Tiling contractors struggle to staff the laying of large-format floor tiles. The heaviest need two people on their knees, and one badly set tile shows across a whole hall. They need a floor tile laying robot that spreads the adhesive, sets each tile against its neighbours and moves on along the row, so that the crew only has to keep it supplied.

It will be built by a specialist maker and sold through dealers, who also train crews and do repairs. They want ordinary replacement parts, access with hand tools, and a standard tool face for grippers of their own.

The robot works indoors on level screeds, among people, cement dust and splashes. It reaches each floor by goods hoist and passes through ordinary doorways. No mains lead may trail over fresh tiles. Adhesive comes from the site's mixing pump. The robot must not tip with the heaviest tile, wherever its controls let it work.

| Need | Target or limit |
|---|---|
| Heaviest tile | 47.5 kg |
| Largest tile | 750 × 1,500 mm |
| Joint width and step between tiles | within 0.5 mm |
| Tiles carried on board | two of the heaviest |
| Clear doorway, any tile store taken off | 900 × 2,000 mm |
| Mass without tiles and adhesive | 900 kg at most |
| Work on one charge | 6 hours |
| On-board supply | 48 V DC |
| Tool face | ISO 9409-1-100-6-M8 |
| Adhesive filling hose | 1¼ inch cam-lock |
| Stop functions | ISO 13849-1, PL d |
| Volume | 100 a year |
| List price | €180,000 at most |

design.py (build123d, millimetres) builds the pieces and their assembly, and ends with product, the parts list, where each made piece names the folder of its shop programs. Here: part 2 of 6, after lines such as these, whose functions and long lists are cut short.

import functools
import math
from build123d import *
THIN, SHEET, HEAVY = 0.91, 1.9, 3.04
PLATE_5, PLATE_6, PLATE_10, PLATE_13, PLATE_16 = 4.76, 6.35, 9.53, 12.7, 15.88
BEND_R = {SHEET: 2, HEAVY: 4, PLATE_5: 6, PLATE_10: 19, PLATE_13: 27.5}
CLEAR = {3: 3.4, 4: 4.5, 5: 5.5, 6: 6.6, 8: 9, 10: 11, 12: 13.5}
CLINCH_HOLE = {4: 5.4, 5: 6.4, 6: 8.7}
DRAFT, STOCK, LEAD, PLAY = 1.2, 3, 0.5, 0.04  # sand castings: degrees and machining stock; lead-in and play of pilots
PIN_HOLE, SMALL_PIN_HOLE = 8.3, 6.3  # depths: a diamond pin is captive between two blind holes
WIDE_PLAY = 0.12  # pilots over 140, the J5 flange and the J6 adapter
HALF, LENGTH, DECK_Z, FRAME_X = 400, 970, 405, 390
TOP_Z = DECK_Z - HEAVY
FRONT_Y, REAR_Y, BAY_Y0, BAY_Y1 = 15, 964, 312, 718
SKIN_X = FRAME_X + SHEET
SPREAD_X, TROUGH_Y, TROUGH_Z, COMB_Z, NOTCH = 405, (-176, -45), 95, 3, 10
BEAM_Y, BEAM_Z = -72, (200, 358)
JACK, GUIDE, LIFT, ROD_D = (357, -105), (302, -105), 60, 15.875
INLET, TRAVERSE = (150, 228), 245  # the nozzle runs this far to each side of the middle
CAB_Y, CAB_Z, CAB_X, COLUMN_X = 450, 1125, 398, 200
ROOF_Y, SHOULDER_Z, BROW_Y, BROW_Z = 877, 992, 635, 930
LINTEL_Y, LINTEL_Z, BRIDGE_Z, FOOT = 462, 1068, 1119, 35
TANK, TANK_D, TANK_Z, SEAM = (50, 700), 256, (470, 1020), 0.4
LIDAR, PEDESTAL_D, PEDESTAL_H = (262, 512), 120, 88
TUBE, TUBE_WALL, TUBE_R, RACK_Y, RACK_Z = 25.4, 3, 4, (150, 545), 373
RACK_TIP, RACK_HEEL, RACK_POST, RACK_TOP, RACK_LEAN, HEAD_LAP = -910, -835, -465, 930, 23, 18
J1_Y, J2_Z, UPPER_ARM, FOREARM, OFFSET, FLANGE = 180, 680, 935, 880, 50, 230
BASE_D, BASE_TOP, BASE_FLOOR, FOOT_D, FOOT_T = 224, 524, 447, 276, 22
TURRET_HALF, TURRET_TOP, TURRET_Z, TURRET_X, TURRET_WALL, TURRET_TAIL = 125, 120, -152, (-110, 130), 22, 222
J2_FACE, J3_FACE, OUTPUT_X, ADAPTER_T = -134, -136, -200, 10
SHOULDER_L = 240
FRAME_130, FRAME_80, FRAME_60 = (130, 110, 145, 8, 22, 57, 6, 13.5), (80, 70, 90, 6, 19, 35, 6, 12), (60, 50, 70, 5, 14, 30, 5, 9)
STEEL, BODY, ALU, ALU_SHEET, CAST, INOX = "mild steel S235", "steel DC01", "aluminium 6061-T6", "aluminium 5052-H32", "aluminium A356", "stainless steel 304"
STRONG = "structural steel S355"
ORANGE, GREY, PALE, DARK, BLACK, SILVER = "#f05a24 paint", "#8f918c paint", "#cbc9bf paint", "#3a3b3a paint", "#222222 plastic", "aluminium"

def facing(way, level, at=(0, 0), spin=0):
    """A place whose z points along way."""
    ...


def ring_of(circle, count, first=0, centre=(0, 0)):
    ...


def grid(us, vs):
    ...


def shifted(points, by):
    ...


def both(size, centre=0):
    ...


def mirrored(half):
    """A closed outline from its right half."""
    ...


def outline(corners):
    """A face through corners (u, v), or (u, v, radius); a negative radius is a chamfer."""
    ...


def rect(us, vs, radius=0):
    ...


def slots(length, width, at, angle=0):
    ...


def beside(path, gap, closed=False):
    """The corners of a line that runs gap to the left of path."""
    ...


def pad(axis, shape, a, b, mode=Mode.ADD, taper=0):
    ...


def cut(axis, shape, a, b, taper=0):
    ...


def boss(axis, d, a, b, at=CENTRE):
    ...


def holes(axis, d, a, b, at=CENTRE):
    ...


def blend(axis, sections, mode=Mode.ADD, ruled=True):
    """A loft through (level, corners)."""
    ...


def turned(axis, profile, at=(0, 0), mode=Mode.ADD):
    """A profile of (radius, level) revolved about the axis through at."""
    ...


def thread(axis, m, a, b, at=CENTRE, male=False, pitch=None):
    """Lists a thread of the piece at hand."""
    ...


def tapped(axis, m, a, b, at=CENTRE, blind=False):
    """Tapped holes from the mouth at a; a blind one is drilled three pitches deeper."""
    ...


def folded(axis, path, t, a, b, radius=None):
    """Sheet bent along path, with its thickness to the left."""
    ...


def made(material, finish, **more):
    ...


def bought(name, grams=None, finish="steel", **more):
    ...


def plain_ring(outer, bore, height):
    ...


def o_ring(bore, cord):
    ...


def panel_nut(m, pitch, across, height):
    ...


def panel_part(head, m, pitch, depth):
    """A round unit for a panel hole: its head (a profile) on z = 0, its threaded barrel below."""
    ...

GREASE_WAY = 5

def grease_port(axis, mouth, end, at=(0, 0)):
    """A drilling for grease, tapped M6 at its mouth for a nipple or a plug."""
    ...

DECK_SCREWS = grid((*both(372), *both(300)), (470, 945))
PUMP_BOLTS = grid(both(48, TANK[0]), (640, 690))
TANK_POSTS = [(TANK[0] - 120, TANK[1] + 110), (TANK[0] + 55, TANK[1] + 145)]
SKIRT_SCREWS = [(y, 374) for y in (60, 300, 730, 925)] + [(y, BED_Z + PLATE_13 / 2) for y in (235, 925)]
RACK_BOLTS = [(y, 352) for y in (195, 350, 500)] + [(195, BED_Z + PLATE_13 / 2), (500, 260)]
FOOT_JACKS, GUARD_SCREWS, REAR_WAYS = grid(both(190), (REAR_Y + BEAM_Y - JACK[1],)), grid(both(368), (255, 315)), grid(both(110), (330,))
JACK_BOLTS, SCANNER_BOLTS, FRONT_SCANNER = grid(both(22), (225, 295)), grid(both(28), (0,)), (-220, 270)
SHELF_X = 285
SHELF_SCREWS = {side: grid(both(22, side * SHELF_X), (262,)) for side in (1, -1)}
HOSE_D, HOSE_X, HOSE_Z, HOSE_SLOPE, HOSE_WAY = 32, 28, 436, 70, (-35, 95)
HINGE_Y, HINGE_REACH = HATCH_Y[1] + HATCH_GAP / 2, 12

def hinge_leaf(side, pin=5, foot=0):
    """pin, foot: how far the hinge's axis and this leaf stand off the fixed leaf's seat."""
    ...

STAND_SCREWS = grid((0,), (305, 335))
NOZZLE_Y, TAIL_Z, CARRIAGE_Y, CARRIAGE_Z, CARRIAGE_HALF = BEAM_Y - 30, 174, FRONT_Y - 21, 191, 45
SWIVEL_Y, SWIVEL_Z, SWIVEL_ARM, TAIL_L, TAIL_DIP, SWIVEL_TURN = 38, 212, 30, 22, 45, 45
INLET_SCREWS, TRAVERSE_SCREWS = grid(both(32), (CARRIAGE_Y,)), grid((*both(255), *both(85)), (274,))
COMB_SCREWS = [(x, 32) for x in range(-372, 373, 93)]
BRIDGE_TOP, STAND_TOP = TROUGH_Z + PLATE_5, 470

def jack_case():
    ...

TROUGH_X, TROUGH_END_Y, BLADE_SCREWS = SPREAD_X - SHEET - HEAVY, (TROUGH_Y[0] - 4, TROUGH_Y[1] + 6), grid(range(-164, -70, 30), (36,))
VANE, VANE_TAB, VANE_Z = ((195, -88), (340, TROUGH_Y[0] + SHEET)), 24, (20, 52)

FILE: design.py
@made(INOX, "stainless steel")
def make_trough_vane():
    """Ploughs what the nozzle drops at the end of its run out to the comb's end."""
    with BuildPart() as part:
        folded("z", [*VANE, (VANE[1][0] + VANE_TAB, VANE[1][1])], HEAVY, *VANE_Z)
    return part.part


@made(INOX, "stainless steel")
def make_trough_end():
    with BuildPart() as part:
        pad("x", rect(TROUGH_END_Y, (COMB_Z + 5, TROUGH_Z + 8), 4), 0, HEAVY)
        cut("x", rect((-155, -72), (68, 90), 5), 0, HEAVY)  # handhold
        tapped("x", 4, HEAVY, 0, BLADE_SCREWS)
    return part.part


@made(INOX, "stainless steel")
def make_side_blade():
    """Bounds the bed at each end of the trough, and is set down in its slots as it wears."""
    with BuildPart() as part:
        pad("x", rect(TROUGH_END_Y, (COMB_Z, 46), 2), 0, SHEET)
        cut("x", slots(10, CLEAR[4], BLADE_SCREWS, 90), 0, SHEET)
    return part.part


@made(INOX, "stainless steel")
def make_trough_bridge():
    with BuildPart() as part:
        pad("z", rect((GUIDE[0] - 18, TROUGH_X), (JACK[1] - 20, TROUGH_Y[1])), TROUGH_Z, BRIDGE_TOP)
        holes("z", CLEAR[8], TROUGH_Z, BRIDGE_TOP, [JACK, GUIDE])
    return part.part


@made(INOX, "stainless steel")
def make_comb():
    edge, count = TROUGH_X - 1, 40
    teeth = [p for x in ((k - (count - 1) / 2) * 2 * NOTCH for k in range(count)) for p in ((x - NOTCH / 2, COMB_Z), (x - NOTCH / 2, COMB_Z + NOTCH), (x + NOTCH / 2, COMB_Z + NOTCH), (x + NOTCH / 2, COMB_Z))]
    with BuildPart() as part:
        pad("y", [(-edge, COMB_Z), *teeth, (edge, COMB_Z), (edge, 46), (-edge, 46)], TROUGH_Y[0] - SHEET, TROUGH_Y[0])
        cut("y", slots(10, CLEAR[4], COMB_SCREWS, 90), TROUGH_Y[0] - SHEET, TROUGH_Y[0])
    return part.part


NOZZLE_AXIS = "sealed belt-driven linear axis 42 x 47, stroke 490, 150 N, with integrated servo motor 48 V 100 W, CAN"


@bought(NOZZLE_AXIS, 2600, SILVER)
def make_nozzle_axis():
    """Inside the front beam."""
    end = TRAVERSE + CARRIAGE_HALF
    with BuildPart() as part:
        pad("x", rect(both(21, CARRIAGE_Y), (215, 262)), -end - 20, end + 20)
        pad("x", rect((FRONT_Y - 6, FRONT_Y), (262, 281)), -end - 20, end + 20)
        pad("z", rect((-170, -128), both(20, CARRIAGE_Y), 4), 262, 340)  # motor
        cut("x", shifted(mirrored([(10, 215), (15, 230)]), (CARRIAGE_Y, 0)), -end, end)
        holes("y", CLEAR[6], FRONT_Y - 6, FRONT_Y, TRAVERSE_SCREWS)
    return part.part


@bought(NOZZLE_AXIS, 350, SILVER)
def make_nozzle_carriage():
    with BuildPart() as part:
        pad("x", shifted(mirrored([(20, CARRIAGE_Z), (20, 214.95), (9.93, 214.95), (14.93, 229.95)]), (CARRIAGE_Y, 0)), -CARRIAGE_HALF, CARRIAGE_HALF)
        tapped("z", 5, CARRIAGE_Z, CARRIAGE_Z + 14, INLET_SCREWS)
    return part.part


COUPLING = "cam-lock elbow coupling 1 inch, with mounting foot and swivelling hose tail"


@bought(COUPLING, 760, "stainless steel")
def make_inlet_coupling():
    z = INLET[1]
    with BuildPart() as part:
        turned("z", shifted([(0, 20), (19, 20), (19, -12), (21, -14), (21, -55), (19, -57), (19, -92), (0, -92)], (0, z)), (0, NOZZLE_Y))
        boss("y", HOSE_D, NOZZLE_Y, SWIVEL_Y, [(0, TAIL_Z)])  # passes under the beam
        turned("z", [(0, TAIL_Z - 18), (18, TAIL_Z - 18, -2), *shifted([(18, -18), (15, -18), (15, 18), (18, 18), (18, 22), (0, 22)], (0, SWIVEL_Z))], (0, SWIVEL_Y))
        pad("z", rect(both(42), both(18, CARRIAGE_Y), 5), CARRIAGE_Z - 6, CARRIAGE_Z)
        for side in (1, -1):
            pad("y", shifted([(side * 18, -22), (side * 33, -26), (side * 33, -48), (side * 27, -52), (side * 18, -40)], (0, z)), *both(5, NOZZLE_Y))  # cam levers
        holes("z", 25, z - 92, TAIL_Z + 13, [(0, NOZZLE_Y)])
        holes("z", 30, z + 20, z + 4, [(0, NOZZLE_Y)])  # recess of its cleaning plug
        holes("y", 24, NOZZLE_Y, SWIVEL_Y, [(0, TAIL_Z)])
        holes("z", 25, TAIL_Z - 13, SWIVEL_Z + 13, [(0, SWIVEL_Y)])
        cut("y", rect(both(12), both(10, SWIVEL_Z)), SWIVEL_Y, SWIVEL_Y + 16)  # port
        holes("z", CLEAR[5], CARRIAGE_Z - 6, CARRIAGE_Z, INLET_SCREWS)
    return part.part


TAIL_ROOT = Pos(0, SWIVEL_ARM, SWIVEL_Z) * Rot(-90 - TAIL_DIP, 0, 0)


@bought(COUPLING, 260, "stainless steel")
def make_hose_swivel():
    """About its own axis, the tail toward +y."""
    def gooseneck(d, mode):
        mitre = d * math.tan(math.radians(TAIL_DIP / 2))
        with BuildPart(mode=Mode.PRIVATE) as arm:
            boss("y", d, 0, SWIVEL_ARM + mitre, [(0, SWIVEL_Z)])
            split(bisect_by=Plane(Pos(0, SWIVEL_ARM, SWIVEL_Z) * Rot(-90 - TAIL_DIP / 2, 0, 0)), keep=Keep.BOTTOM)
        with BuildPart(mode=Mode.PRIVATE) as tail:
            boss("z", d, -mitre, TAIL_L)
            split(bisect_by=Plane(Rot(TAIL_DIP / 2, 0, 0)), keep=Keep.TOP)
        add([arm.part, tail.part.moved(TAIL_ROOT)], mode=mode)

    with BuildPart() as part:
        boss("z", 40, *both(17.95, SWIVEL_Z))
        gooseneck(HOSE_D, Mode.ADD)
        gooseneck(24, Mode.SUBTRACT)
        holes("z", 30.1, *both(18, SWIVEL_Z))
    return part.part


@made(STRONG, PALE)
def make_receiver_stand():
    with BuildPart() as part:
        folded("x", [(BEAM_Y, 292), (BEAM_Y, STAND_TOP), (BEAM_Y - 42, STAND_TOP)], PLATE_5, -18, 18)
        holes("y", CLEAR[5], BEAM_Y - PLATE_5, BEAM_Y, STAND_SCREWS)
        cut("y", slots(60, 9, [(0, 390)], 90), BEAM_Y - PLATE_5, BEAM_Y)
        holes("z", CLEAR[4], STAND_TOP - PLATE_5, STAND_TOP, grid(both(8), (BEAM_Y - 27,)))
    return part.part


@bought("laser level receiver 24 V 1 W", 70, "#5a2a22 plastic")
def make_receiver():
    with BuildPart() as part:
        pad("z", rect(both(15), both(14), 2), -32, 0)
        tapped("z", 4, 0, -10, grid(both(8), (0,)))
    return part.part


# ---------------------------------------------------------------- The rear, which leads while the bed is combed: guard, sensors and steadying feet

GUARD_Y, GUARD_Z, FOOT_CLEAR = 1062, (236, 334), 55
GUARD_HALF = [(388, REAR_Y), (340, REAR_Y), (305, GUARD_Y - HEAVY)]
# Two drop sensors look back from under the bumper, and one to each side; with the sonars in front they bracket the wheels when the robot crabs.
EDGE_SCREWS, DROP_SENSORS, SIDE_DROP_Z = grid((*both(270), *both(90)), (309,)), grid(both(270), (256,)), 316
GUARD_SLANT = Vector(GUARD_HALF[2]) - Vector(GUARD_HALF[1])
SIDE_DROPS = [Plane((side * (GUARD_HALF[1][0] + GUARD_SLANT.X / 2), REAR_Y + GUARD_SLANT.Y / 2, SIDE_DROP_Z), (0, 0, 1), (side * GUARD_SLANT.Y, -GUARD_SLANT.X, 0)).location for side in (1, -1)]
# A scanner hangs under each rear corner and sees the rear and its flank, 160 above the floor and under the rack.
# The strip along each skirt that they can't see is watched by the range sensors, and can't be reached but through a field.
CORNER_X, CORNER_Y, SHELF_Z, CORNER_BOLTS = {1: 310, -1: -360}, 1022, 225, ring_of(56, 4, 45)
CORNER_PLACES = {side: facing("-z", SHELF_Z, (x, CORNER_Y), 180 + 45 * side) for side, x in CORNER_X.items()}
CORNER_SCREWS = {side: [tuple((place * Pos(*at)).position)[:2] for at in CORNER_BOLTS] for side, place in CORNER_PLACES.items()}
FOOT_JACK = "servo cylinder with screw jack and foot 48 V 60 W, 2500 N, stroke 60, self-locking, with integrated drive, CAN"


@made(STEEL, GREY)
def make_rear_guard():
    with BuildPart() as part:
        folded("z", [(-x, y) for x, y in GUARD_HALF] + GUARD_HALF[::-1], HEAVY, *GUARD_Z)
        add([Cylinder(22.5 / 2, 4 * HEAVY, mode=Mode.PRIVATE).moved(place) for place in SIDE_DROPS], mode=Mode.SUBTRACT)
        holes("y", CLEAR[6], REAR_Y, REAR_Y + HEAVY, GUARD_SCREWS)
        holes("y", CLINCH_HOLE[5], GUARD_Y, GUARD_Y - HEAVY, EDGE_SCREWS)
        holes("y", 22.5, GUARD_Y, GUARD_Y - HEAVY, DROP_SENSORS)
    return part.part


@bought("safety bumper 590 x 50 x 55 on an aluminium rail, two channels, 24 V", 800, BLACK)
def make_safety_bumper():
    z = EDGE_SCREWS[0][1]
    with BuildPart() as part:
        pad("x", [(GUARD_Y, z - 25), (GUARD_Y + 55, z - 25, 20), (GUARD_Y + 55, z + 25, 20), (GUARD_Y, z + 25)], -295, 295)
        holes("y", CLEAR[5], GUARD_Y, GUARD_Y + 4, EDGE_SCREWS)
        holes("y", 12, GUARD_Y + 4, GUARD_Y + 55, EDGE_SCREWS)
    return part.part


SCANNER = "safety laser scanner 275 degrees, protective field 3 m, eight field sets with select inputs, PL d, 24 V 4 W"


@bought(SCANNER + ", with bracket", 800, "#e0c020 plastic")
def make_safety_scanner():
    with BuildPart() as part:
        pad("z", rect(both(40), (-12, 65), 4), 0, 4)
        pad("y", rect(both(40), (4, 84), 8), 15, 65)
        turned("y", [(0, 65), (28, 65), (36, 92), (36, 95), (0, 95)], (0, 46))
        holes("z", CLEAR[5], 0, 4, SCANNER_BOLTS)
    return part.part


@bought(SCANNER + ", base-mounted", 800, "#e0c020 plastic")
def make_corner_scanner():
    """It scans 65 from its base, and is blind toward -y."""
    with BuildPart() as part:
        pad("z", rect(both(40), both(40), 20), 0, 50)
        turned("z", [(0, 50), (28, 50), (36, 77), (36, 80), (0, 80)])
        tapped("z", 5, 0, 10, CORNER_BOLTS)
    return part.part


def scanner_shelf(side):
    inner, outer = side * (SHELF_X - 40), CORNER_X[side] + side * 40
    with BuildPart() as part:
        folded("x", [(REAR_Y, 280), (REAR_Y, SHELF_Z), (CORNER_Y, SHELF_Z)], PLATE_5, *both(40, side * SHELF_X))
        pad("z", [(inner, CORNER_Y - 38), (outer, CORNER_Y - 38, 10), (outer, CORNER_Y + 38, 10), (inner, CORNER_Y + 38, 10)], SHELF_Z, SHELF_Z + PLATE_5)
        holes("y", CLEAR[6], REAR_Y, REAR_Y + PLATE_5, SHELF_SCREWS[side])
        holes("z", CLEAR[5], SHELF_Z, SHELF_Z + PLATE_5, CORNER_SCREWS[side])
    return part.part


@made(STEEL, GREY)
def make_scanner_shelf():
    return scanner_shelf(1)


@made(STEEL, GREY)
def make_far_scanner_shelf():
    return scanner_shelf(-1)


@bought("safe distance sensor for floor edges, beam 45 degrees down, 24 V 1 W, M22", 70, "#3c3d44 plastic")
def make_drop_sensor():
    return panel_part([(15, 0), (15, 18, -6), (0, 18)], 22, 1.5, 24)


@bought(FOOT_JACK, 1700, "#d9d2c4 paint")
def make_foot_jack():
    return jack_case()


@bought(FOOT_JACK, 600, "chrome")
def make_steadying_foot():
    """Runs down until it meets the floor, so that the frame can't rock over a high wheel while a tile is set."""
    with BuildPart() as part:
        turned("z", [(0, FOOT_CLEAR), (28, FOOT_CLEAR, -1), (28, FOOT_CLEAR + 6), (10, FOOT_CLEAR + 12), (10, 200 + LIFT), (12, 200 + LIFT), (12, 210 + LIFT), (0, 210 + LIFT)])
    return part.part


# ---------------------------------------------------------------- Tile rack, welded from square tube

RACK_X = -SKIN_X - PLATE_6
RACK_UP = RACK_Z + TUBE / 2
RACK_SPAN, RACK_REACH, RACK_RISE = RACK_Y[1] - RACK_Y[0] - TUBE, RACK_X - RACK_TIP, RACK_TOP - RACK_UP
LEANER = RACK_RISE / math.cos(math.radians(RACK_LEAN))
LEANER_TOP = RACK_HEEL + RACK_RISE * math.tan(math.radians(RACK_LEAN))
HEAD_START = LEANER_TOP - TUBE / 2 * (1 - math.sin(math.radians(RACK_LEAN))) / math.cos(math.radians(RACK_LEAN))  # flush with the leaner's face
RACK_HEAD = RACK_POST + HEAD_LAP - HEAD_START
STRUT_ANGLE, STRUT_DROP, BRACE_ANGLE = 32, 105, 25
# The tiles stand on the arms' tips, between leaners and stops; a stop catches a leaning tile of 10 by 16, and one of 20 by 12.
RACK_LIP, LEDGE, PAD_T = 25, 53, 5
# Their middle is as far back as the arm reaches past the cabinet, so a toe ahead of the front arm gives them a third foot.
# Midway between toe and rear arm, on rubber, it takes 0.7 g to rock them along the robot and 0.6 g to slide them; its brakes give 0.35 g
RACKED_Y, TOE, RACK_TIES = 240, 160, (RACK_HEEL + 8, RACK_HEEL + 55)
TOE_Y = 2 * RACKED_Y - RACK_Y[1]
TOE_SPAN, RACK_FEET = RACK_Y[0] - TOE_Y - TUBE, (*RACK_Y, TOE_Y)
STRUT = STRUT_DROP / math.sin(math.radians(STRUT_ANGLE))
BRACE = RACK_SPAN / math.cos(math.radians(BRACE_ANGLE))


def rack_tube(length, start=0, end=0):
    """Along z; the ends are mitred across x."""
    lean = [TUBE / 2 * math.tan(math.radians(a)) for a in (start, end)]
    with BuildPart() as part:
        pad("z", rect(both(TUBE / 2), both(TUBE / 2), TUBE_R), -TUBE, length + TUBE)
        cut("z", rect(both(TUBE / 2 - TUBE_WALL), both(TUBE / 2 - TUBE_WALL), TUBE_R - TUBE_WALL), -TUBE, length + TUBE)
        pad("y", [(-TUBE, -2 * lean[0]), (TUBE, 2 * lean[0]), (TUBE, length + 2 * lean[1]), (-TUBE, length - 2 * lean[1])], -TUBE, TUBE, Mode.INTERSECT)
        holes("y", 4.5, 0, TUBE, [(0, length / 2)])  # vent
    return part.part


@made(STRONG, ORANGE)
def make_rack_plate():
    with BuildPart() as part:
        pad("x", rect((RACK_Y[0] - 22, RACK_Y[1] + 22), (236, RACK_UP + 3), 3), RACK_X, -SKIN_X)
        cut("x", rect((225, 470), (225, 332), 10), RACK_X, -SKIN_X)
        holes("x", CLEAR[8], RACK_X, -SKIN_X, RACK_BOLTS)
        holes("x", 12, RACK_X, -SKIN_X, [SKIRT_SCREWS[1]])
    return part.part


@made(STRONG, ORANGE)
def make_rack_arm():
    return rack_tube(RACK_REACH)


@made(STRONG, ORANGE)
def make_rack_tie():
    return rack_tube(RACK_SPAN)


@made(STRONG, ORANGE)
def make_rack_toe():
    return rack_tube(TOE)


@made(STRONG, ORANGE)
def make_toe_tie():
    return rack_tube(TOE_SPAN)


@made(STRONG, ORANGE)
def make_rack_brace():
    return rack_tube(BRACE, -BRACE_ANGLE, -BRACE_ANGLE)


@made(STRONG, ORANGE)
def make_rack_strut():
    return rack_tube(STRUT, STRUT_ANGLE, STRUT_ANGLE - 90)


@made(STRONG, ORANGE)
def make_rack_post():
    return rack_tube(RACK_RISE)


@made(STRONG, ORANGE)
def make_rack_leaner():
    return rack_tube(LEANER, RACK_LEAN, RACK_LEAN)


@made(STRONG, ORANGE)
def make_rack_head():
    return rack_tube(RACK_HEAD, RACK_LEAN)


@made(STRONG, ORANGE)
def make_rack_stop():
    """Closes an arm's tip."""
    with BuildPart() as part:
        pad("x", rect(both(TUBE / 2), (RACK_UP - TUBE, RACK_UP + RACK_LIP), TUBE_R), RACK_TIP - HEAVY, RACK_TIP)
    return part.part


@made("rubber NR", "black rubber")
def make_rack_pad():
    with BuildPart() as part:
        pad("z", rect((0, LEDGE), both(TUBE / 2 - TUBE_R), 2), 0, PAD_T)
    return part.part


@made("rubber NR", "black rubber")
def make_leaner_pad():
    """The tiles lean on it."""
    with BuildPart() as part:
        pad("x", rect(both(TUBE / 2 - TUBE_R), (PAD_T, LEANER - 2 * PAD_T), 2), -TUBE / 2 - PAD_T, -TUBE / 2)
    return part.part


# ---------------------------------------------------------------- Cabinet: bent panels, welded and coated as one

NEAR_PROFILE = [(ROOF_Y, CAB_Z), (CAB_Y, CAB_Z), (CAB_Y, DECK_Z), (LENGTH, DECK_Z), (LENGTH, SHOULDER_Z)]
FAR_PROFILE = [(ROOF_Y, CAB_Z), (BROW_Y, CAB_Z), (CAB_Y, BROW_Z), *NEAR_PROFILE[2:]]
SIGN, SIGNS = 84, [(245, 1003), (331, 1003), (331, 900), (331, 703)]
CONTROLS, SOCKETS = [(331, 828), (331, 777)], [(236, 585), (293, 585), (350, 585)]
SOCKET_BOLTS = grid(both(16), both(65))  # size 24B: four M4 on 32 x 130, opening 35 x 112
SOCKET_SCREWS = [p for at in SOCKETS for p in shifted(SOCKET_BOLTS, at)]
# Each door shuts on a foam seal. The near one swings and locks; the rack leaves the far one no room to, so it is screwed on.
DOOR_LOCKS, DOOR_HINGES, DOOR_CRANK, DOOR_PIN = [(940, 930), (940, 535)], grid((377,), (773, 440)), 5.4, 7
COLUMN_HINGE, DOOR_HINGE = ([p for at in DOOR_HINGES for p in shifted(grid((side * HINGE_REACH,), both(13)), at)] for side in (-1, 1))
PANEL_SCREWS = DOOR_LOCKS + [(474, 900), (474, 535)]
DOOR_FRAME_X, DOOR_SEAL, DOOR_SEAL_T = CAB_X - 6, (5, 15), 4  # the seal is squeezed by a quarter
AERIALS = [(372, 795), (-290, 755)]
PEDESTAL_SCREWS, LIDAR_SCREWS = ring_of(96, 3, 90), ring_of(56, 3, 30)
FANS, STOP_BUTTON, ISOLATOR_SWITCH, ROOF_LAMP = grid(both(300), (880,)), (300, 720), (-300, 720), (-360, 858)
FAN_SCREWS, EARTH_BOLT, BROW_SLOT = grid(both(52.5), both(52.5)), [(557, 957)], (-240, 24)
VENTS = FANS + grid(both(300), (520,))
VENT_SCREWS = [p for vent in VENTS for p in shifted(FAN_SCREWS, vent)]
BROW = Plane((0, CAB_Y, BROW_Z), (1, 0, 0), (0, BROW_Z - CAB_Z, BROW_Y - CAB_Y))
TANK_WAY = ((-165, 190), (445, SHOULDER_Z + 20))
NEAR_PLATE, FAR_PLATE = ((497, 923), (452, 975)), ((497, 923), (452, 912))

def plate_corners(size):
    return grid((size[0][0] + 10, size[0][1] - 10), (size[1][0] + 10, size[1][1] - 10))


@made(BODY, ORANGE)
def make_near_column():
    face, roof = (CAB_Y, CAB_Y + SHEET), (CAB_Z, CAB_Z - SHEET)
    with BuildPart() as part:
        folded("x", NEAR_PROFILE[:3] + [(CAB_Y + FOOT, DECK_Z)], SHEET, COLUMN_X, CAB_X - BEND_R[SHEET])
        holes("z", CLEAR[6], DECK_Z, DECK_Z + SHEET, [p for p in DECK_SCREWS if p[0] > 0 and p[1] < ROOF_Y])
        holes("y", 22.5, *face, CONTROLS)
        for x, z in SOCKETS:
            cut("y", rect(both(17.5, x), both(56, z), 3), *face)
        holes("y", CLINCH_HOLE[4], *face, SOCKET_SCREWS + COLUMN_HINGE)
        holes("z", CLEAR[5], *roof, shifted(PEDESTAL_SCREWS, LIDAR))
        holes("z", 22.5, *roof, [LIDAR])
        holes("z", 12.5, *roof, AERIALS[:1])
    return part.part


@made(BODY, ORANGE)
def make_far_column():
    with BuildPart() as part:
        folded("x", FAR_PROFILE[:4] + [(CAB_Y + FOOT, DECK_Z)], SHEET, -CAB_X, -COLUMN_X)
        holes("z", CLEAR[6], DECK_Z, DECK_Z + SHEET, [p for p in DECK_SCREWS if p[0] < 0 and p[1] < ROOF_Y])
        holes("z", 12.5, CAB_Z, CAB_Z - SHEET, AERIALS[1:])
        holes("z", 22.5, CAB_Z, CAB_Z - SHEET, [ROOF_LAMP])
        extrude(BROW * slots(56, 6, [BROW_SLOT]), 2 * SHEET, both=True, mode=Mode.SUBTRACT)  # vent
    return part.part


@made(BODY, ORANGE)
def make_back_panel():
    face = (LENGTH, LENGTH - SHEET)
    down = (Vector(LENGTH, SHOULDER_Z) - Vector(ROOF_Y, CAB_Z)).normalized()
    top = Vector(ROOF_Y, CAB_Z) + down * 1.2
    slope = Plane((0, (ROOF_Y + LENGTH) / 2, (CAB_Z + SHOULDER_Z) / 2), (1, 0, 0), (0, -down.Y, down.X))
    with BuildPart() as part:
        folded("x", [(LENGTH - FOOT, DECK_Z), (LENGTH, DECK_Z), (LENGTH, SHOULDER_Z), (top.X, top.Y)], SHEET, -CAB_X, CAB_X)
        holes("z", CLEAR[6], DECK_Z, DECK_Z + SHEET, [p for p in DECK_SCREWS if p[1] > ROOF_Y])
        # Fans, air outlets, stop button, isolator, and the opening that the tank comes out through
        cut("y", slots(90, 7, [(x, z + dz) for x, z in VENTS for dz in range(-42, 43, 12)]), *face)
        holes("y", CLEAR[4], *face, VENT_SCREWS[:8])
        holes("y", CLINCH_HOLE[4], *face, VENT_SCREWS[8:])
        holes("y", 22.5, *face, [STOP_BUTTON, ISOLATOR_SWITCH])
        cut("y", rect(*TANK_WAY, 10), LENGTH, LENGTH - 2 * SHEET)
        extrude(slope * outline(rect(TANK_WAY[0], (-55, 100), 10)), 2 * SHEET, both=True, mode=Mode.SUBTRACT)
    return part.part


def column_side(profile, t, window=False):
    """A flat wall that fits inside a column's bent panels."""
    inside = [(u, v, -4) for u, v, _ in beside(profile, SHEET, True)]
    with BuildPart() as part:
        pad("x", inside, 0, t)
        if window:
            cut("x", [(u, v, 12) for u, v, _ in beside(profile, 42, True)], 0, t)
    return part.part


def inner_wall(profile, plate):
    with BuildPart() as part:
        add(column_side(profile, SHEET))
        pad("x", rect((CAB_Y + FOOT + 1, LENGTH - FOOT - 1), (DECK_Z, DECK_Z + FOOT)), 0, SHEET)
        holes("x", 7.1, 0, SHEET, plate_corners(plate))
    return part.part


@made(BODY, ORANGE)
def make_near_wall():
    return inner_wall(NEAR_PROFILE, NEAR_PLATE)


@made(BODY, ORANGE)
def make_far_wall():
    with BuildPart() as part:
        add(inner_wall(FAR_PROFILE, FAR_PLATE))
        holes("x", CLEAR[8], 0, SHEET, EARTH_BOLT)
    return part.part


@made(BODY, ORANGE)
def make_near_frame():
    with BuildPart() as part:
        add(column_side(NEAR_PROFILE, HEAVY, True))
        for y, z in DOOR_LOCKS:
            cut("x", rect((y - 20, y + 12), both(28, z), 4), 0, HEAVY)  # the lock's cam turns in this notch
    return part.part


@made(BODY, ORANGE)
def make_far_frame():
    with BuildPart() as part:
        add(column_side(FAR_PROFILE, HEAVY, True))
        holes("x", CLINCH_HOLE[6], HEAVY, 0, PANEL_SCREWS)
    return part.part


def door_seal(profile):
    outer, inner = ([(u, v, 20 - gap) for u, v, _ in beside(profile, gap, True)] for gap in DOOR_SEAL)
    with BuildPart() as part:
        pad("x", outer, 0, DOOR_SEAL_T)
        cut("x", inner, 0, DOOR_SEAL_T)
    return part.part


@bought("self-adhesive EPDM foam tape 10 x 4, 2.4 m", 15, "black rubber", material="foam")
def make_near_door_seal():
    return door_seal(NEAR_PROFILE)


@bought("self-adhesive EPDM foam tape 10 x 4, 2.3 m", 14, "black rubber", material="foam")
def make_far_door_seal():
    return door_seal(FAR_PROFILE)


LINTEL = [(-COLUMN_X, BROW_Y), (0, BROW_Y), (0, LINTEL_Y), (COLUMN_X, LINTEL_Y)]


@made(BODY, ORANGE)
def make_bridge_roof():
    with BuildPart() as part:
        pad("z", [*LINTEL, (COLUMN_X, ROOF_Y), (-COLUMN_X, ROOF_Y)], BRIDGE_Z - SHEET, BRIDGE_Z)
    return part.part


@made(BODY, ORANGE)
def make_lintel():
    with BuildPart() as part:
        folded("z", LINTEL, SHEET, LINTEL_Z, BRIDGE_Z - SHEET)
    return part.part


@made(BODY, ORANGE)
def make_near_door():
    outer, front = CAB_X + SHEET, CAB_Y - DOOR_CRANK
    with BuildPart() as part:
        folded("z", [(DOOR_HINGES[0][0] + 5, front), (outer, front), (outer, LENGTH)], SHEET, DECK_Z + 1, CAB_Z)
        cut("x", [(ROOF_Y, CAB_Z), (LENGTH, SHOULDER_Z), (LENGTH, CAB_Z)], CAB_X, outer)
        holes("x", 16.2, CAB_X, outer, DOOR_LOCKS)
        holes("y", CLINCH_HOLE[4], front, front + SHEET, DOOR_HINGE)
    return part.part


CRANKED_HINGE = "screw-on hinge 40 x 44, cranked for a lay-on door"


@bought(CRANKED_HINGE, 25, "#8a3418 paint")
def make_column_leaf():
    return hinge_leaf(1, DOOR_PIN)


@bought(CRANKED_HINGE, 20, "#8a3418 paint")
def make_door_leaf():
    return hinge_leaf(-1, DOOR_PIN, DOOR_CRANK)


DOOR_LOCK, DOOR_GRIP = "keyed quarter-turn cam lock M16, IP65, with spring detent, ramped cam 24", CAB_X + SHEET - DOOR_FRAME_X


@bought(DOOR_LOCK, 16, BLACK)
def make_door_lock():
    with BuildPart() as part:
        turned("z", [(4, -DOOR_GRIP), (10, -DOOR_GRIP), (10, -SHEET), (8, -SHEET), (8, 4), (4, 4)])
        thread("z", 16, -SHEET, 4, male=True, pitch=1)
    return part.part


@bought(DOOR_LOCK, 14, BLACK)
def make_door_cam():
    with BuildPart() as part:
        turned("z", [(0, -DOOR_GRIP - 2), (3.95, -DOOR_GRIP - 2), (3.95, 4.1), (7, 4.1), (7, 6, -0.5), (0, 6)])
        pad("z", rect((-7, 12), both(7), 4), -DOOR_GRIP - 2, -DOOR_GRIP - 0.05)
        ramps = [(-10, -2), (-4, 0), (4, 0), (10, -2)]  # they draw the door onto its seal
        pad("x", [(y, z - DOOR_GRIP - 0.05) for y, z in ramps] + [(y, z - DOOR_GRIP - 2) for y, z in reversed(ramps)], 8, 24)
        cut("z", rect(both(0.8), both(3)), 0, 6)  # keyhole
    return part.part


@bought("bezel nut M16x1 for cam locks", 4, BLACK)
def make_door_bezel():
    with BuildPart() as part:
        turned("z", [(8, 0), (10.5, 0), (10.5, 4, -1), (8, 4)])
        thread("z", 16, 0, 4, pitch=1)
    return part.part


@made(BODY, ORANGE)
def make_far_door():
    with BuildPart() as part:
        pad("x", [(y, max(z, DECK_Z + 1), 2) for y, z in FAR_PROFILE], -CAB_X - SHEET, -CAB_X)
        holes("x", CLEAR[6], -CAB_X - SHEET, -CAB_X, PANEL_SCREWS)
    return part.part


@made(ALU_SHEET, "#d6d4d2 paint")
def make_sign_plate():
    with BuildPart() as part:
        pad("z", rect(both(SIGN / 2), both(SIGN / 2), 2), 0, THIN)
    return part.part


@bought("stub aerial 2.4 GHz, through-panel M12x1, IP67, with coaxial lead", 35, "#e4e0dc plastic")
def make_aerial():
    return panel_part([(9, 0), (9, 38), (12, 46), (12, 52, -1), (0, 52)], 12, 1, 14)


@bought("ISO4035 M12x1")
def make_aerial_nut():
    return panel_nut(12, 1, 18, 6)


@made(ALU, "#c9cbc6 paint")
def make_lidar_pedestal():
    r = PEDESTAL_D / 2
    with BuildPart() as part:
        turned("z", [(38, 0, -1), (r, 0, -1), (r, PEDESTAL_H, -3), (18, PEDESTAL_H, -LEAD), (18, PEDESTAL_H - 8), (38, PEDESTAL_H - 8)])
        tapped("z", 5, 0, 12, PEDESTAL_SCREWS, True)
        holes("z", CLEAR[4], PEDESTAL_H - 8, PEDESTAL_H, LIDAR_SCREWS)
        holes("y", 5, -r, -37, [(0, PEDESTAL_H - 14)])  # breather
    return part.part


@bought("navigation lidar 360 degrees, 24 V 8 W, Ethernet", 520, "#161616 plastic")
def make_lidar():
    with BuildPart() as part:
        turned("z", [(0, -12), (8, -12), (8, 0), (36, 0), (36, 8), (33, 10), (44, 44), (48, 46), (48, 62, 3), (0, 62)])
        tapped("z", 4, 0, 8, LIDAR_SCREWS)
    return part.part


@bought("rotary selector switch 22, 24 V 2 A", 45, "#262626 plastic")
def make_selector():
    return panel_part([(22, 0), (22, 8, -2), (14, 8), (12, 20, -2), (0, 20)], 22, 1.5, 32)


@bought("emergency stop button 22, two channels, 24 V 4 A", 60, "#c0281e plastic")
def make_stop_button():
    return panel_part([(15, 0), (15, 8), (10, 8), (10, 16), (20, 16), (20, 27, 5), (0, 27)], 22, 1.5, 40)


@bought("battery isolator switch 48 V 200 A, M22", 190, "#c0281e plastic")
def make_isolator_switch():
    return panel_part([(26, 0), (26, 8, -2), (12, 8), (10, 26, -2), (0, 26)], 22, 1.5, 44)


@bought("signal lamp 22, LED 24 V 0.5 W", 20, "#8fcf9a plastic")
def make_roof_lamp():
    return panel_part([(14, 0), (14, 12, 5), (0, 12)], 22, 1.5, 30)


def heavy_housing():
    with BuildPart() as part:
        pad("z", rect(both(22), both(70), 3), 0, 5)
        pad("z", rect(both(21), both(54), 4), 5, 30)
        blend("z", [(30, rect(both(22), both(56), 5)), (56, rect(both(22), both(56), 5)), (74, rect(both(21), (-56, 48), 5))])
        for y in both(40):
            pad("z", rect(both(25), both(8, y), 2), 14, 40)  # levers
        pad("z", rect(both(17), both(52), 3), -14, 0)
        holes("z", CLEAR[4], 0, 5, SOCKET_BOLTS)
    return part.part


@bought("heavy-duty connector 24B, bulkhead housing with hood and levers, data insert", 480, "#8d8d8f paint")
def make_heavy_connector():
    return heavy_housing()


@bought("heavy-duty connector 24B, bulkhead housing with hood and levers, coded insert with two touch-proof 100 A contacts and a pilot pair that mates last", 560, "#8d8d8f paint")
def make_charging_inlet():
    return heavy_housing()


# The fans blow in through filters and the air leaves through filters, so the columns stand under a slight overpressure
VENT_FILTER, MAT, MAT_T = "louvred filter 125 x 125, IP54, with gasket and G3 mat", 96, 8


@bought(VENT_FILTER, 70, "#8d8d8f plastic")
def make_vent_louvre():
    with BuildPart() as part:
        pad("z", rect(both(62.5), both(62.5), 6), 0, 20)
        cut("z", rect(both(MAT / 2), both(MAT / 2), 6), 0, MAT_T)
        for y in range(-44, 37, 10):
            cut("x", [(y + 2, MAT_T), (y + 9, MAT_T), (y - 3, 20), (y - 10, 20)], -42, 42)  # each slat sheds water downward
        holes("z", CLEAR[4], 0, 4, FAN_SCREWS)
        holes("z", 9, 4, 20, FAN_SCREWS)
    return part.part


@bought(VENT_FILTER, 3, "#e8e8e4 plastic", material="felt")
def make_filter_mat():
    with BuildPart() as part:
        pad("z", rect(both(MAT / 2), both(MAT / 2), 6), 0, MAT_T)
    return part.part


@bought("self-adhesive vent filter 72 x 22", 1, "#e8e8e4 plastic", material="felt")
def make_brow_filter():
    with BuildPart() as part:
        pad("z", rect(both(36), both(11), 4), 0, 2)
    return part.part


@bought("axial fan 120 x 38, 24 V 6 W", 260, BLACK)
def make_fan():
    with BuildPart() as part:
        pad("z", rect(both(60), both(60), 6), 0, 38)
        turned("z", rect((24, 57), (0, 38)), mode=Mode.SUBTRACT)
        for us, vs in ((both(58), both(3)), (both(3), both(58))):
            pad("z", rect(us, vs), 32, 38)
        tapped("z", 4, 0, 12, FAN_SCREWS)
    return part.part


# ---------------------------------------------------------------- Electrics on two backplates
# Each unit: width, height, depth; its places (y, z) on the near or far plate.

DRIVE, COMPUTER, ROUTER, SAFETY, BUS, CONTACTOR, FUSE, CONVERTER = (58, 160, 120), (190, 130, 70), (110, 60, 40), (90, 90, 100), (380, 24, 36), (60, 60, 70), (36, 70, 40), (110, 100, 55)
ARM_DRIVES = [(545 + 67 * k, 830) for k in range(6)]
WHEEL_DRIVES = [(545 + 67 * k, 770) for k in range(6)]
NEAR_BUS, FAR_BUS = (710, 945), (710, 882)
COMPUTER_AT, ROUTER_AT, SAFETY_AT, BOARD_AT = (620, 650), (835, 520), (560, 515), (825, 650)
CONTACTORS, FUSE_AT, CONTROL_FUSE_AT, CONVERTER_AT = [(700, 580), (790, 580)], (880, 580), (840, 505), (580, 580)
FUSE_BLOCK, FUSE_BLOCK_AT, RADIO_STOP_AT = (60, 80, 30), (650, 515), (740, 515)
CHARGE_FUSE_AT, CHARGE_CONTACTOR_AT, PRECHARGE, PRECHARGE_AT, JUNCTION, CAN_BLOCK_AT = (656, 505), (745, 500), (80, 30, 40), (575, 485), (30, 36, 24), (883, 490)
BOARD, BOARD_T, PLUG_H = (150, 100), 1.6, 7
INPUT_PLUGS, OUTPUT_PLUGS = (grid(range(-56, 57, 16), (v,)) for v in both(41))
SUPPLY_PLUG = (-66, 0)


def ears(size, at=(0, 0)):
    width, height, _ = size
    return grid(both(width / 2 + 7, at[0]), (at[1],)) if width > 2 * height else grid((at[0],), both(height / 2 + 7, at[1]))


def board_holes(at=(0, 0)):
    return grid(both(BOARD[0] / 2 - 5, at[0]), both(BOARD[1] / 2 - 5, at[1]))


def unit(size, fins=0):
    """A cased unit with two mounting ears and a raised panel over most of its face."""
    width, height, depth = size
    (u0, v0), (u1, v1) = ears(size)
    with BuildPart() as part:
        pad("z", rect(both(width / 2), both(height / 2), 2), 0, depth)
        pad("z", rect((u0 - 7, u1 + 7), (v0 - 7, v1 + 7), 2), 0, 2)
        pad("z", rect(both(width / 2 - 6), both(height / 2 - 6)), depth, depth + 6)
        for k in range(fins):
            cut("y", rect((width / 2 - 8, width / 2), (10 + 12 * k, 17 + 12 * k)), -height, height)
        holes("z", CLEAR[4], 0, 2, ears(size))
    return part.part


@bought("servo drive 48 V, 80 A rated, 160 A peak, EtherCAT, safe torque off, safe position, speed and torque over FSoE, brake output with its own supply", 1400, "#33363b paint")
def make_arm_drive():
    return unit(DRIVE, 6)


@bought("twin servo drive 48 V, 2 x 20 A rated, 2 x 60 A peak, EtherCAT, safe torque off, safe position and speed over FSoE, brake outputs with their own supply", 1300, "#33363b paint")
def make_twin_drive():
    return unit(DRIVE, 6)


@bought("fanless motion and vision computer 24 V 60 W", 2400, SILVER)
def make_computer():
    return unit(COMPUTER, 4)


@bought("Ethernet switch and radio for the remote control, 24 V 8 W", 350, "#33363b paint")
def make_router():
    return unit(ROUTER)


@bought("programmable safety relay 24 V 8 W, PL d, twenty two-channel inputs, six 8 A contacts, twelve safe outputs, with speed and zone monitor over FSoE", 650, "#e0c020 plastic")
def make_safety_relay():
    return unit(SAFETY)


@bought("receiver for the remote control's emergency stop, PL d, two channels, 24 V 2 W", 180, "#e0c020 plastic")
def make_radio_stop():
    return unit(FUSE)


@bought("two-pole fuse block 24 V 30 A, six ways with electronic fuses of 2 to 10 A", 160, BLACK)
def make_fuse_block():
    return unit(FUSE_BLOCK)


@bought("two-pole distribution block 48 V 250 A, covered, with a fuse for each way", 900, BLACK)
def make_bus_block():
    return unit(BUS)


@bought("DC contactor 48 V 250 A, coil 24 V 4 W, with mirror contact", 450, BLACK)
def make_contactor():
    return unit(CONTACTOR)


@bought("DC contactor 48 V 100 A, coil 24 V 3 W, with mirror contact", 300, BLACK)
def make_charge_contactor():
    return unit(CONTACTOR)


@bought("precharge and discharge relay 48 V 5 A, force-guided changeover contact, resistor 22 ohms 50 W, coil 24 V 1 W", 220, SILVER)
def make_precharge_relay():
    return unit(PRECHARGE)


@bought("CAN junction block 24 V, six ways, with terminator", 70, BLACK)
def make_can_block():
    return unit(JUNCTION)


@bought("fuse holder with fuse 63 A 58 V", 130, BLACK)
def make_charge_fuse():
    return unit(FUSE)


@bought("fuse holder with fuse 175 A 58 V", 160, BLACK)
def make_main_fuse():
    return unit(FUSE)


@bought("fuse holder with fuse 20 A 58 V", 120, BLACK)
def make_control_fuse():
    return unit(FUSE)


@bought("DC converter 48 V to 24 V 30 A, 720 W", 1100, SILVER)
def make_converter():
    return unit(CONVERTER, 3)


def backplate(size, units):
    with BuildPart() as part:
        pad("x", rect(*size, 4), 0, SHEET)
        holes("x", CLEAR[4], 0, SHEET, plate_corners(size))
        holes("x", CLINCH_HOLE[4], SHEET, 0, units)
        if size is NEAR_PLATE:
            holes("x", 4.2, 0, SHEET, board_holes(BOARD_AT))
    return part.part


NEAR_EARS = [p for size, places in ((DRIVE, ARM_DRIVES), (BUS, [NEAR_BUS]), (COMPUTER, [COMPUTER_AT]), (ROUTER, [ROUTER_AT]), (SAFETY, [SAFETY_AT]), (FUSE_BLOCK, [FUSE_BLOCK_AT]), (FUSE, [RADIO_STOP_AT])) for at in places for p in ears(size, at)]
FAR_EARS = [p for size, places in ((DRIVE, WHEEL_DRIVES), (BUS, [FAR_BUS]), (CONTACTOR, [*CONTACTORS, CHARGE_CONTACTOR_AT]), (FUSE, [FUSE_AT, CONTROL_FUSE_AT, CHARGE_FUSE_AT]), (CONVERTER, [CONVERTER_AT]),
                                   (PRECHARGE, [PRECHARGE_AT]), (JUNCTION, [CAN_BLOCK_AT])) for at in places for p in ears(size, at)]


@made("galvanised steel DX51D", "zinc steel")
def make_near_backplate():
    return backplate(NEAR_PLATE, NEAR_EARS)


@made("galvanised steel DX51D", "zinc steel")
def make_far_backplate():
    return backplate(FAR_PLATE, FAR_EARS)


@made("FR4", "green")
def make_interface_board():
    """A CAN node with eight inputs and eight outputs; one in the cabinet, one in the gripper."""
    with BuildPart() as part:
        pad("z", rect(both(BOARD[0] / 2), both(BOARD[1] / 2)), 0, BOARD_T)
        holes("z", 3.2, 0, BOARD_T, board_holes())
    return part.part


# ---------------------------------------------------------------- Adhesive tank and pump, about the tank's axis

PUMP_AT, PUMP_FOOT = (15, -165), TANK_Z[0] - PLATE_6
TANK_BOLTS, OUTLET_D = grid(both(64), (-128,)), 50  # thumb screws outside the shell free the tank for washing
CONE_T, CONE_FOOT, CONE_R, CONE_SLOPE = 1.21, 32, 5, 60
LID_SCREWS, FILLER, FILLER_SCREWS, LEVEL_SENSOR = [(-102, 102), (102, 102)], (-20, 40), grid(both(42, -20), (40,)), (30, -45)
LID_Z = TANK_Z[1] + PLATE_6
TANK_LEGS = [(x - TANK[0], y - TANK[1]) for x, y in TANK_POSTS]
PUMP_STAY = grid(both(22, PUMP_AT[0]), (PUMP_AT[1],))


@bought("upright adhesive screw pump 48 V 750 W, 20 l/min, with gasketed manifold foot", 13500, "stainless steel")
def make_adhesive_pump():
    x, y = PUMP_AT
    with BuildPart() as part:
        pad("z", rect(both(39), (y - 35, 45), 4), TOP_Z + 8, PUMP_FOOT)
        pad("z", rect(both(58), (-75, 5), 4), TOP_Z, TOP_Z + 8)
        pad("z", rect(both(76), both(12, TANK_BOLTS[0][1]), 4), PUMP_FOOT - 16, PUMP_FOOT)
        turned("z", [(0, PUMP_FOOT), (26, PUMP_FOOT), (26, 500), (31, 500), (31, 745), (24, 750), (24, 900), (30, 900), (30, 965), (0, 965)], PUMP_AT)
        pad("z", rect(both(40, x), both(30, y), 4), 965, TANK_Z[1])
        boss("z", 12, 750, 965, [(x + 36, y - 16)])  # tie rod
        boss("y", HOSE_D, y - 35, y - 70, [(HOSE_X - TANK[0], HOSE_Z)])
        holes("z", OUTLET_D, PUMP_FOOT, 424)
        holes("y", 24, 0, y - 70, [(HOSE_X - TANK[0], HOSE_Z)])
        holes("z", CLEAR[8], TOP_Z, TOP_Z + 8, [(u - TANK[0], v - TANK[1]) for u, v in PUMP_BOLTS])
        tapped("z", 6, PUMP_FOOT, PUMP_FOOT - 14, TANK_BOLTS)
        tapped("z", 6, TANK_Z[1], TANK_Z[1] - 14, PUMP_STAY)
    return part.part


@made(INOX, "stainless steel")
def make_tank_floor():
    with BuildPart() as part:
        pad("z", [(-135, -140, 60), (135, -140, 60), (135, 165, 60), (-140, 165, 20)], PUMP_FOOT, TANK_Z[0])
        cut("z", rect(both(30, PUMP_AT[0]), (-150, -134), 4), PUMP_FOOT, TANK_Z[0])
        holes("z", OUTLET_D, PUMP_FOOT, TANK_Z[0])
        holes("z", CLEAR[6], PUMP_FOOT, TANK_Z[0], TANK_BOLTS + TANK_LEGS)
    return part.part


@made(INOX, "stainless steel")
def make_tank_shell():
    with BuildPart() as part:
        turned("z", rect((TANK_D / 2 - SHEET, TANK_D / 2), TANK_Z))
        cut("z", rect(both(SEAM / 2), (0, TANK_D)), *TANK_Z)  # seam, welded
    return part.part


@made(INOX, "stainless steel")
def make_tank_head():
    with BuildPart() as part:
        pad("z", [(-110, -138, 4), (-35, -138), (-35, -200, 4), (70, -200, 4), (70, -138), (135, -138, 4), (135, 135, 60), (-135, 135, 60), (-135, -60, 20)], TANK_Z[1], TANK_Z[1] + PLATE_6)
        holes("z", TANK_D - 24, TANK_Z[1], TANK_Z[1] + PLATE_6)
        holes("z", CLEAR[6], TANK_Z[1], TANK_Z[1] + PLATE_6, PUMP_STAY)
        tapped("z", 6, LID_Z, TANK_Z[1], LID_SCREWS)
    return part.part


@made(INOX, "stainless steel")
def make_tank_leg():
    with BuildPart() as part:
        turned("z", [(0, TOP_Z), (10, TOP_Z, -LEAD), (10, PUMP_FOOT, -LEAD), (0, PUMP_FOOT)])
        tapped("z", 8, TOP_Z, TOP_Z + 16, blind=True)
        tapped("z", 6, PUMP_FOOT, PUMP_FOOT - 12, blind=True)
    return part.part


@bought("ROD M8x25")
def make_leg_stud():
    with BuildPart() as part:
        boss("z", 8, -25, 0)
    return part.part


def cone_inside():
    """From the outlet to the rim, above the tank's floor."""
    slope = math.radians(CONE_SLOPE)
    rim = TANK_D / 2 - SHEET - CONE_T * math.sin(slope)
    return [(OUTLET_D / 2, CONE_T), (CONE_FOOT, CONE_T), (rim, CONE_T + (rim - CONE_FOOT) * math.tan(slope))]


@made(INOX, "stainless steel")
def make_tank_cone():
    """Steep enough for the paste to slide to the outlet."""
    inner = cone_inside()
    outer = [p[:2] for p in beside(inner, -CONE_T)]
    with BuildPart() as part:
        turned("z", [outer[0], (*outer[1], CONE_R + CONE_T), outer[2], inner[2], (*inner[1], CONE_R), inner[0]])
    return part.part


@made(INOX, "stainless steel")
def make_tank_lid():
    """With the filling coupling and the level sensor."""
    with BuildPart() as part:
        pad("z", rect(both(125), both(125), 40), LID_Z, LID_Z + HEAVY)
        holes("z", CLEAR[6], LID_Z, LID_Z + HEAVY, LID_SCREWS + FILLER_SCREWS)
        holes("z", 32, LID_Z, LID_Z + HEAVY, [FILLER])
        holes("z", 22.5, LID_Z, LID_Z + HEAVY, [LEVEL_SENSOR])
        holes("z", 8, LID_Z, LID_Z + HEAVY, [(-60, -60)])  # vent
    return part.part


@bought("cam-lock filling elbow 1 1/4 inch, flanged", 480, "stainless steel")
def make_filling_coupling():
    with BuildPart() as part:
        pad("z", slots(104, 46, [FILLER]), 0, 10)
        boss("z", 44, 0, 56, [FILLER])
        boss("y", 40, FILLER[1], 150, [(FILLER[0], 33)])
        holes("z", 32, 0, 50, [FILLER])
        holes("y", 30, FILLER[1], 150, [(FILLER[0], 33)])
        tapped("z", 6, 0, 10, FILLER_SCREWS)
    return part.part


@bought("ultrasonic level sensor 24 V 1 W, CAN, M22", 70, "#55585a plastic")
def make_level_sensor():
    return panel_part([(14, 0), (14, 24, -2), (0, 24)], 22, 1.5, 14)


# ---------------------------------------------------------------- Servo motors, reducers and belts: catalogue units

def flange_t(frame):
    return {130: 12, 80: 10, 60: 8}[frame[0]]


def pilot_length(frame):
    return {130: 6, 80: 3, 60: 3}[frame[0]]


def plug_reach(frame):
    return {130: 83, 80: 38, 60: 28}[frame[0]]


def motor_bolts(frame, centre=(0, 0), first=45):
    return ring_of(frame[2], 4, first, centre)


# Where a motor's flange closes a grease chamber, an O-ring lies round its pilot: cord, and width and depth of its recess
MOTOR_RINGS = {130: (2, 2.7, 1.5), 80: (1.5, 2.1, 1.1)}


def ring_recess(frame):
    """Diameter and depth."""
    _, width, depth = MOTOR_RINGS[frame[0]]
    return frame[1] + 2 * width, depth


def motor_ring(frame):
    return o_ring(frame[1], MOTOR_RINGS[frame[0]][0])


def rotor_profile(frame, length, gap):
    """Shaft, magnet core, brake disc and encoder disc, from the flange face back."""
    square, shaft = frame[0], frame[4] / 2 + gap
    core, brake, coder = (square * k + gap for k in (0.24, 0.33, 0.2))
    steps = [(core, -20, 62 - length), (brake, 50 - length, 45 - length), (coder, 16 - length, 13 - length)]
    return [p for r, a, b in steps for p in ((shaft, a + gap), (r, a + gap), (r, b - gap), (shaft, b - gap))][:-1] + [(0, 13 - length - gap)]


def servo_case(frame, length):
    square, pilot, _, bolt, shaft = frame[:5]
    nose, octagon = pilot_length(frame), ring_of((square - 2) / math.cos(math.radians(22.5)), 8, 22.5)
    with BuildPart() as part:
        pad("z", rect(both(square / 2), both(square / 2), round(square * 0.145)), -flange_t(frame), 0)
        turned("z", [(0, 0), (pilot / 2 - PLAY / 2, 0), (pilot / 2 - PLAY / 2, nose, -LEAD), (0, nose)])
        pad("z", octagon, 58 - length, -flange_t(frame))  # stator
        boss("z", square - 4, 30 - length, 58 - length)  # brake
        boss("z", square * 0.7, -length, 30 - length)  # encoder
        pad("z", rect(both(11), (0, plug_reach(frame)), 2), 4 - length, 30 - length)
        holes("z", CLEAR[bolt], -flange_t(frame), 0, motor_bolts(frame))
        turned("z", [(0, nose), (shaft / 2 + 0.05, nose), *rotor_profile(frame, length, 0.05)], mode=Mode.SUBTRACT)
    return part.part


def servo_rotor(frame, length):
    shaft, reach, key, key_top = frame[4:]
    with BuildPart() as part:
        turned("z", [(0, reach), (shaft / 2, reach, -LEAD), *rotor_profile(frame, length, 0)])
        pad("z", rect((0, key_top), both(key / 2 - 0.02)), 11, reach - 2)
    return part.part


def keyed_bore(frame, a, b):
    holes("z", frame[4], a, b)
    cut("z", rect((0, frame[7] + 0.3), both(frame[6] / 2)), a, b)


def servo_name(watts, frame):
    rpm, shaft = (1500, "oil-tight shaft, ") if frame is FRAME_130 else (3000, "")
    return f"servo motor 48 V {watts} W, {rpm} rpm, {watts * 9.55 / rpm:.1f} Nm, {frame[0]} flange, with {shaft}24 V brake and multi-turn absolute encoder"


@bought(servo_name(3000, FRAME_130), 10400, "#1d1d1f paint")
def make_shoulder_motor():
    return servo_case(FRAME_130, SHOULDER_L)


@bought(servo_name(3000, FRAME_130), 3700)
def make_shoulder_rotor():
    return servo_rotor(FRAME_130, SHOULDER_L)


@bought(servo_name(1500, FRAME_130), 6200, "#1d1d1f paint")
def make_large_motor():
    return servo_case(FRAME_130, 175)


@bought(servo_name(1500, FRAME_130), 2200)
def make_large_rotor():
    return servo_rotor(FRAME_130, 175)


@bought(servo_name(750, FRAME_80), 2400, "#1d1d1f paint")
def make_middle_motor():
    return servo_case(FRAME_80, 138)


@bought(servo_name(750, FRAME_80), 800)
def make_middle_rotor():
    return servo_rotor(FRAME_80, 138)


@bought(servo_name(400, FRAME_60), 1250, "#1d1d1f paint")
def make_small_motor():
    return servo_case(FRAME_60, 125)


@bought(servo_name(400, FRAME_60), 400)
def make_small_rotor():
    return servo_rotor(FRAME_60, 125)


@bought("ORING 110x2", finish="black rubber")
def make_large_motor_o_ring():
    return motor_ring(FRAME_130)


@bought("ORING 70x1.5", finish="black rubber")
def make_middle_motor_o_ring():
    return motor_ring(FRAME_80)


def race(r, at, gap=0):
    """The V of a main bearing, in a profile that runs toward lower levels."""
    return [(r + gap, at + 4), (r + 4 + gap, at), (r + gap, at - 4)]


def seal_groove(axis, d, at):
    turned(axis, rect((d / 2 - 1.55, d / 2 + 1), both(1.4, at)), mode=Mode.SUBTRACT)


def input_gear(frame, d, length):
    """A reducer's input, from the face of the motor that it is keyed to."""
    with BuildPart() as part:
        turned("z", [(0, 9), (d / 2, 9, -LEAD), (d / 2, length, -LEAD), (0, length)])
        keyed_bore(frame, 9, frame[5])
    return part.part


# J1, about the waist axis
J1_REDUCER = "hollow cycloidal reducer 196, 81:1, up to 1250 Nm, with cable tube and crossed roller main bearing for 3300 Nm of tilt, 6600 Nm in a stop"
J1_CASE_BOLTS, J1_OUT_BOLTS, J1_CASE_D, J1_PILOT, J1_SPIGOT = ring_of(176, 8, 22.5), ring_of(120, 8, 22.5), 196, 130, 84
J1_TOP = J2_Z + TURRET_Z
J1_DOWEL, J1_SHAFT, J1_KEY = ring_of(120, 1), 72, (8, 38.5)
# Grease goes in at the turret's foot and comes out at the back of the base; the reducer's two ports have face seals
J1_FILL, J1_NIPPLE, J1_DRAIN, J1_DRAIN_Z = (-70, 0), (0, TURRET_Z + 9), (0, 66), BASE_FLOOR - 7
J1_FILL_END, J1_DRAIN_END = J1_NIPPLE[1] + 6, J1_DRAIN_Z - 6


@bought(J1_REDUCER, 7000, "blackened steel")
def make_j1_case():
    pilot = J1_PILOT / 2 - PLAY / 2
    with BuildPart() as part:
        turned("z", [(J1_CASE_D / 2, 453, -1.5), (J1_CASE_D / 2, J1_TOP), (pilot, J1_TOP), (pilot, J1_TOP + 5, -LEAD), (36.05, J1_TOP + 5), (36.05, 508), (72.05, 508), *race(72, 476, 0.05), (72.05, 453)])
        holes("z", CLEAR[10], 453, J1_TOP, J1_CASE_BOLTS)
        holes("z", 16.5, 453, 465, J1_CASE_BOLTS)
        holes("z", GREASE_WAY, J1_TOP, 504, [J1_FILL])
    return part.part


@bought(J1_REDUCER, 5400)
def make_j1_output():
    spigot = J1_SPIGOT / 2 - PLAY / 2
    with BuildPart() as part:
        turned("z", [(26, BASE_FLOOR - 5), (26, 580, 2), (28.5, 580), (28.5, 502), (72, 502), *race(72, 476), (72, BASE_FLOOR), (spigot, BASE_FLOOR), (spigot, BASE_FLOOR - 5, -LEAD)])
        tapped("z", 10, BASE_FLOOR, BASE_FLOOR + 20, J1_OUT_BOLTS)
        holes("z", 8.02, BASE_FLOOR, BASE_FLOOR + PIN_HOLE, J1_DOWEL)
        holes("z", GREASE_WAY, BASE_FLOOR, 502, [J1_DRAIN])
    return part.part


@bought(J1_REDUCER, 700)
def make_j1_input():
    with BuildPart() as part:
        turned("z", [(29, 502.1), (44, 502.1), (44, 507.9), (J1_SHAFT / 2, 507.9), (J1_SHAFT / 2, 578, -LEAD), (29, 578)])
        pad("z", rect((32, J1_KEY[1]), both(J1_KEY[0] / 2 - 0.02)), 559, 576)  # key
    return part.part


@bought("radial shaft seal 196 x 212 x 8, NBR", 60, "black rubber", material="rubber NBR")
def make_j1_seal():
    return plain_ring(212, J1_CASE_D, 8)


# J2 and J3, along x: outside, bolt circle, pilot, nose, output, its bolt circle and bolt, cup, seat
J2_SIZES, J3_SIZES = (238, 220, 186, 196, 168, 130, 12, 200, J2_FACE), (208, 192, 160, 170, 144, 112, 10, 174, J3_FACE)

J2_REDUCER, J3_REDUCER = "cycloidal reducer 238, 185:1, up to 4000 Nm, with main bearings and lip seal", "cycloidal reducer 208, 171:1, up to 2500 Nm, with main bearings and lip seal"
CASE_X, OUT_SPIGOT, CUP_DEPTH, CUP_FLOOR = -158, 84, 32, 14
FILL_X, DRAIN_AT = OUTPUT_X - 5, (CASE_X + 6, 0)  # a nipple under the hub's cap, and a plug under the case's rim


def case_bolts(sizes):
    return ring_of(sizes[1], 16, 11.25)


def output_bolts(sizes):
    return ring_of(sizes[5], 10)


def output_dowel(sizes):
    return ring_of(sizes[5], 1, 90)


def motor_face(sizes):
    return sizes[8] - ADAPTER_T + CUP_DEPTH + CUP_FLOOR


def cycloidal_case(sizes):
    outside, _, pilot, nose, output = (d / 2 for d in sizes[:5])
    face = sizes[8] - ADAPTER_T
    with BuildPart() as part:
        turned("x", [(18.3, face + 30), (18.3, face + 28), (output + 0.05, face + 28), *race(output, -180, 0.05), (output + 0.05, OUTPUT_X + 4), (nose, OUTPUT_X + 4, -1), (nose, CASE_X), (outside, CASE_X, -1), (outside, face),
                     (pilot - PLAY / 2, face), (pilot - PLAY / 2, face + 30, -1)])
        seal_groove("x", sizes[2], face + 10)
        holes("x", CLEAR[8], CASE_X, face, case_bolts(sizes))
        grease_port("z", -outside, 1 - output, DRAIN_AT)
    return part.part


def cycloidal_output(sizes):
    output, back, spigot = sizes[4] / 2, sizes[8] - ADAPTER_T + 27, OUT_SPIGOT / 2 - PLAY / 2
    with BuildPart() as part:
        turned("x", [(18.3, back), (output, back), *race(output, -180), (output, OUTPUT_X), (spigot, OUTPUT_X), (spigot, FILL_X, -LEAD), (0, FILL_X), (0, motor_face(sizes) - 80.5), (18.3, motor_face(sizes) - 80.5)])
        tapped("x", sizes[6], OUTPUT_X, OUTPUT_X + 21, output_bolts(sizes))
        holes("x", 8.02, OUTPUT_X, OUTPUT_X + PIN_HOLE, output_dowel(sizes))
        grease_port("x", FILL_X, back)
    return part.part


def motor_adapter(sizes):
    face, outside, pilot, cup, motor = sizes[8], sizes[0] / 2, sizes[2] / 2, sizes[7] / 2 - WIDE_PLAY / 2, motor_face(sizes)
    bore, (recess, depth) = FRAME_130[1] / 2, ring_recess(FRAME_130)
    with BuildPart() as part:
        turned("x", [(pilot, face - ADAPTER_T, -1), (outside, face - ADAPTER_T, -LEAD), (outside, face, -LEAD), (cup, face), (cup, motor, -1), (recess / 2, motor), (recess / 2, motor - depth),
                     (bore, motor - depth, -LEAD), (bore, motor - CUP_FLOOR, -LEAD), (pilot, motor - CUP_FLOOR)])
        holes("x", CLEAR[8], face - ADAPTER_T, face, case_bolts(sizes))
        tapped("x", 8, motor, motor - CUP_FLOOR, motor_bolts(FRAME_130, first=45 * (sizes is J2_SIZES)))
    return part.part


@bought(J2_REDUCER, 7500, "blackened steel")
def make_j2_case():
    return cycloidal_case(J2_SIZES)


@bought(J2_REDUCER, 11500)
def make_j2_output():
    return cycloidal_output(J2_SIZES)


@bought(J2_REDUCER, 450)
def make_j2_input():
    return input_gear(FRAME_130, 36, 80)
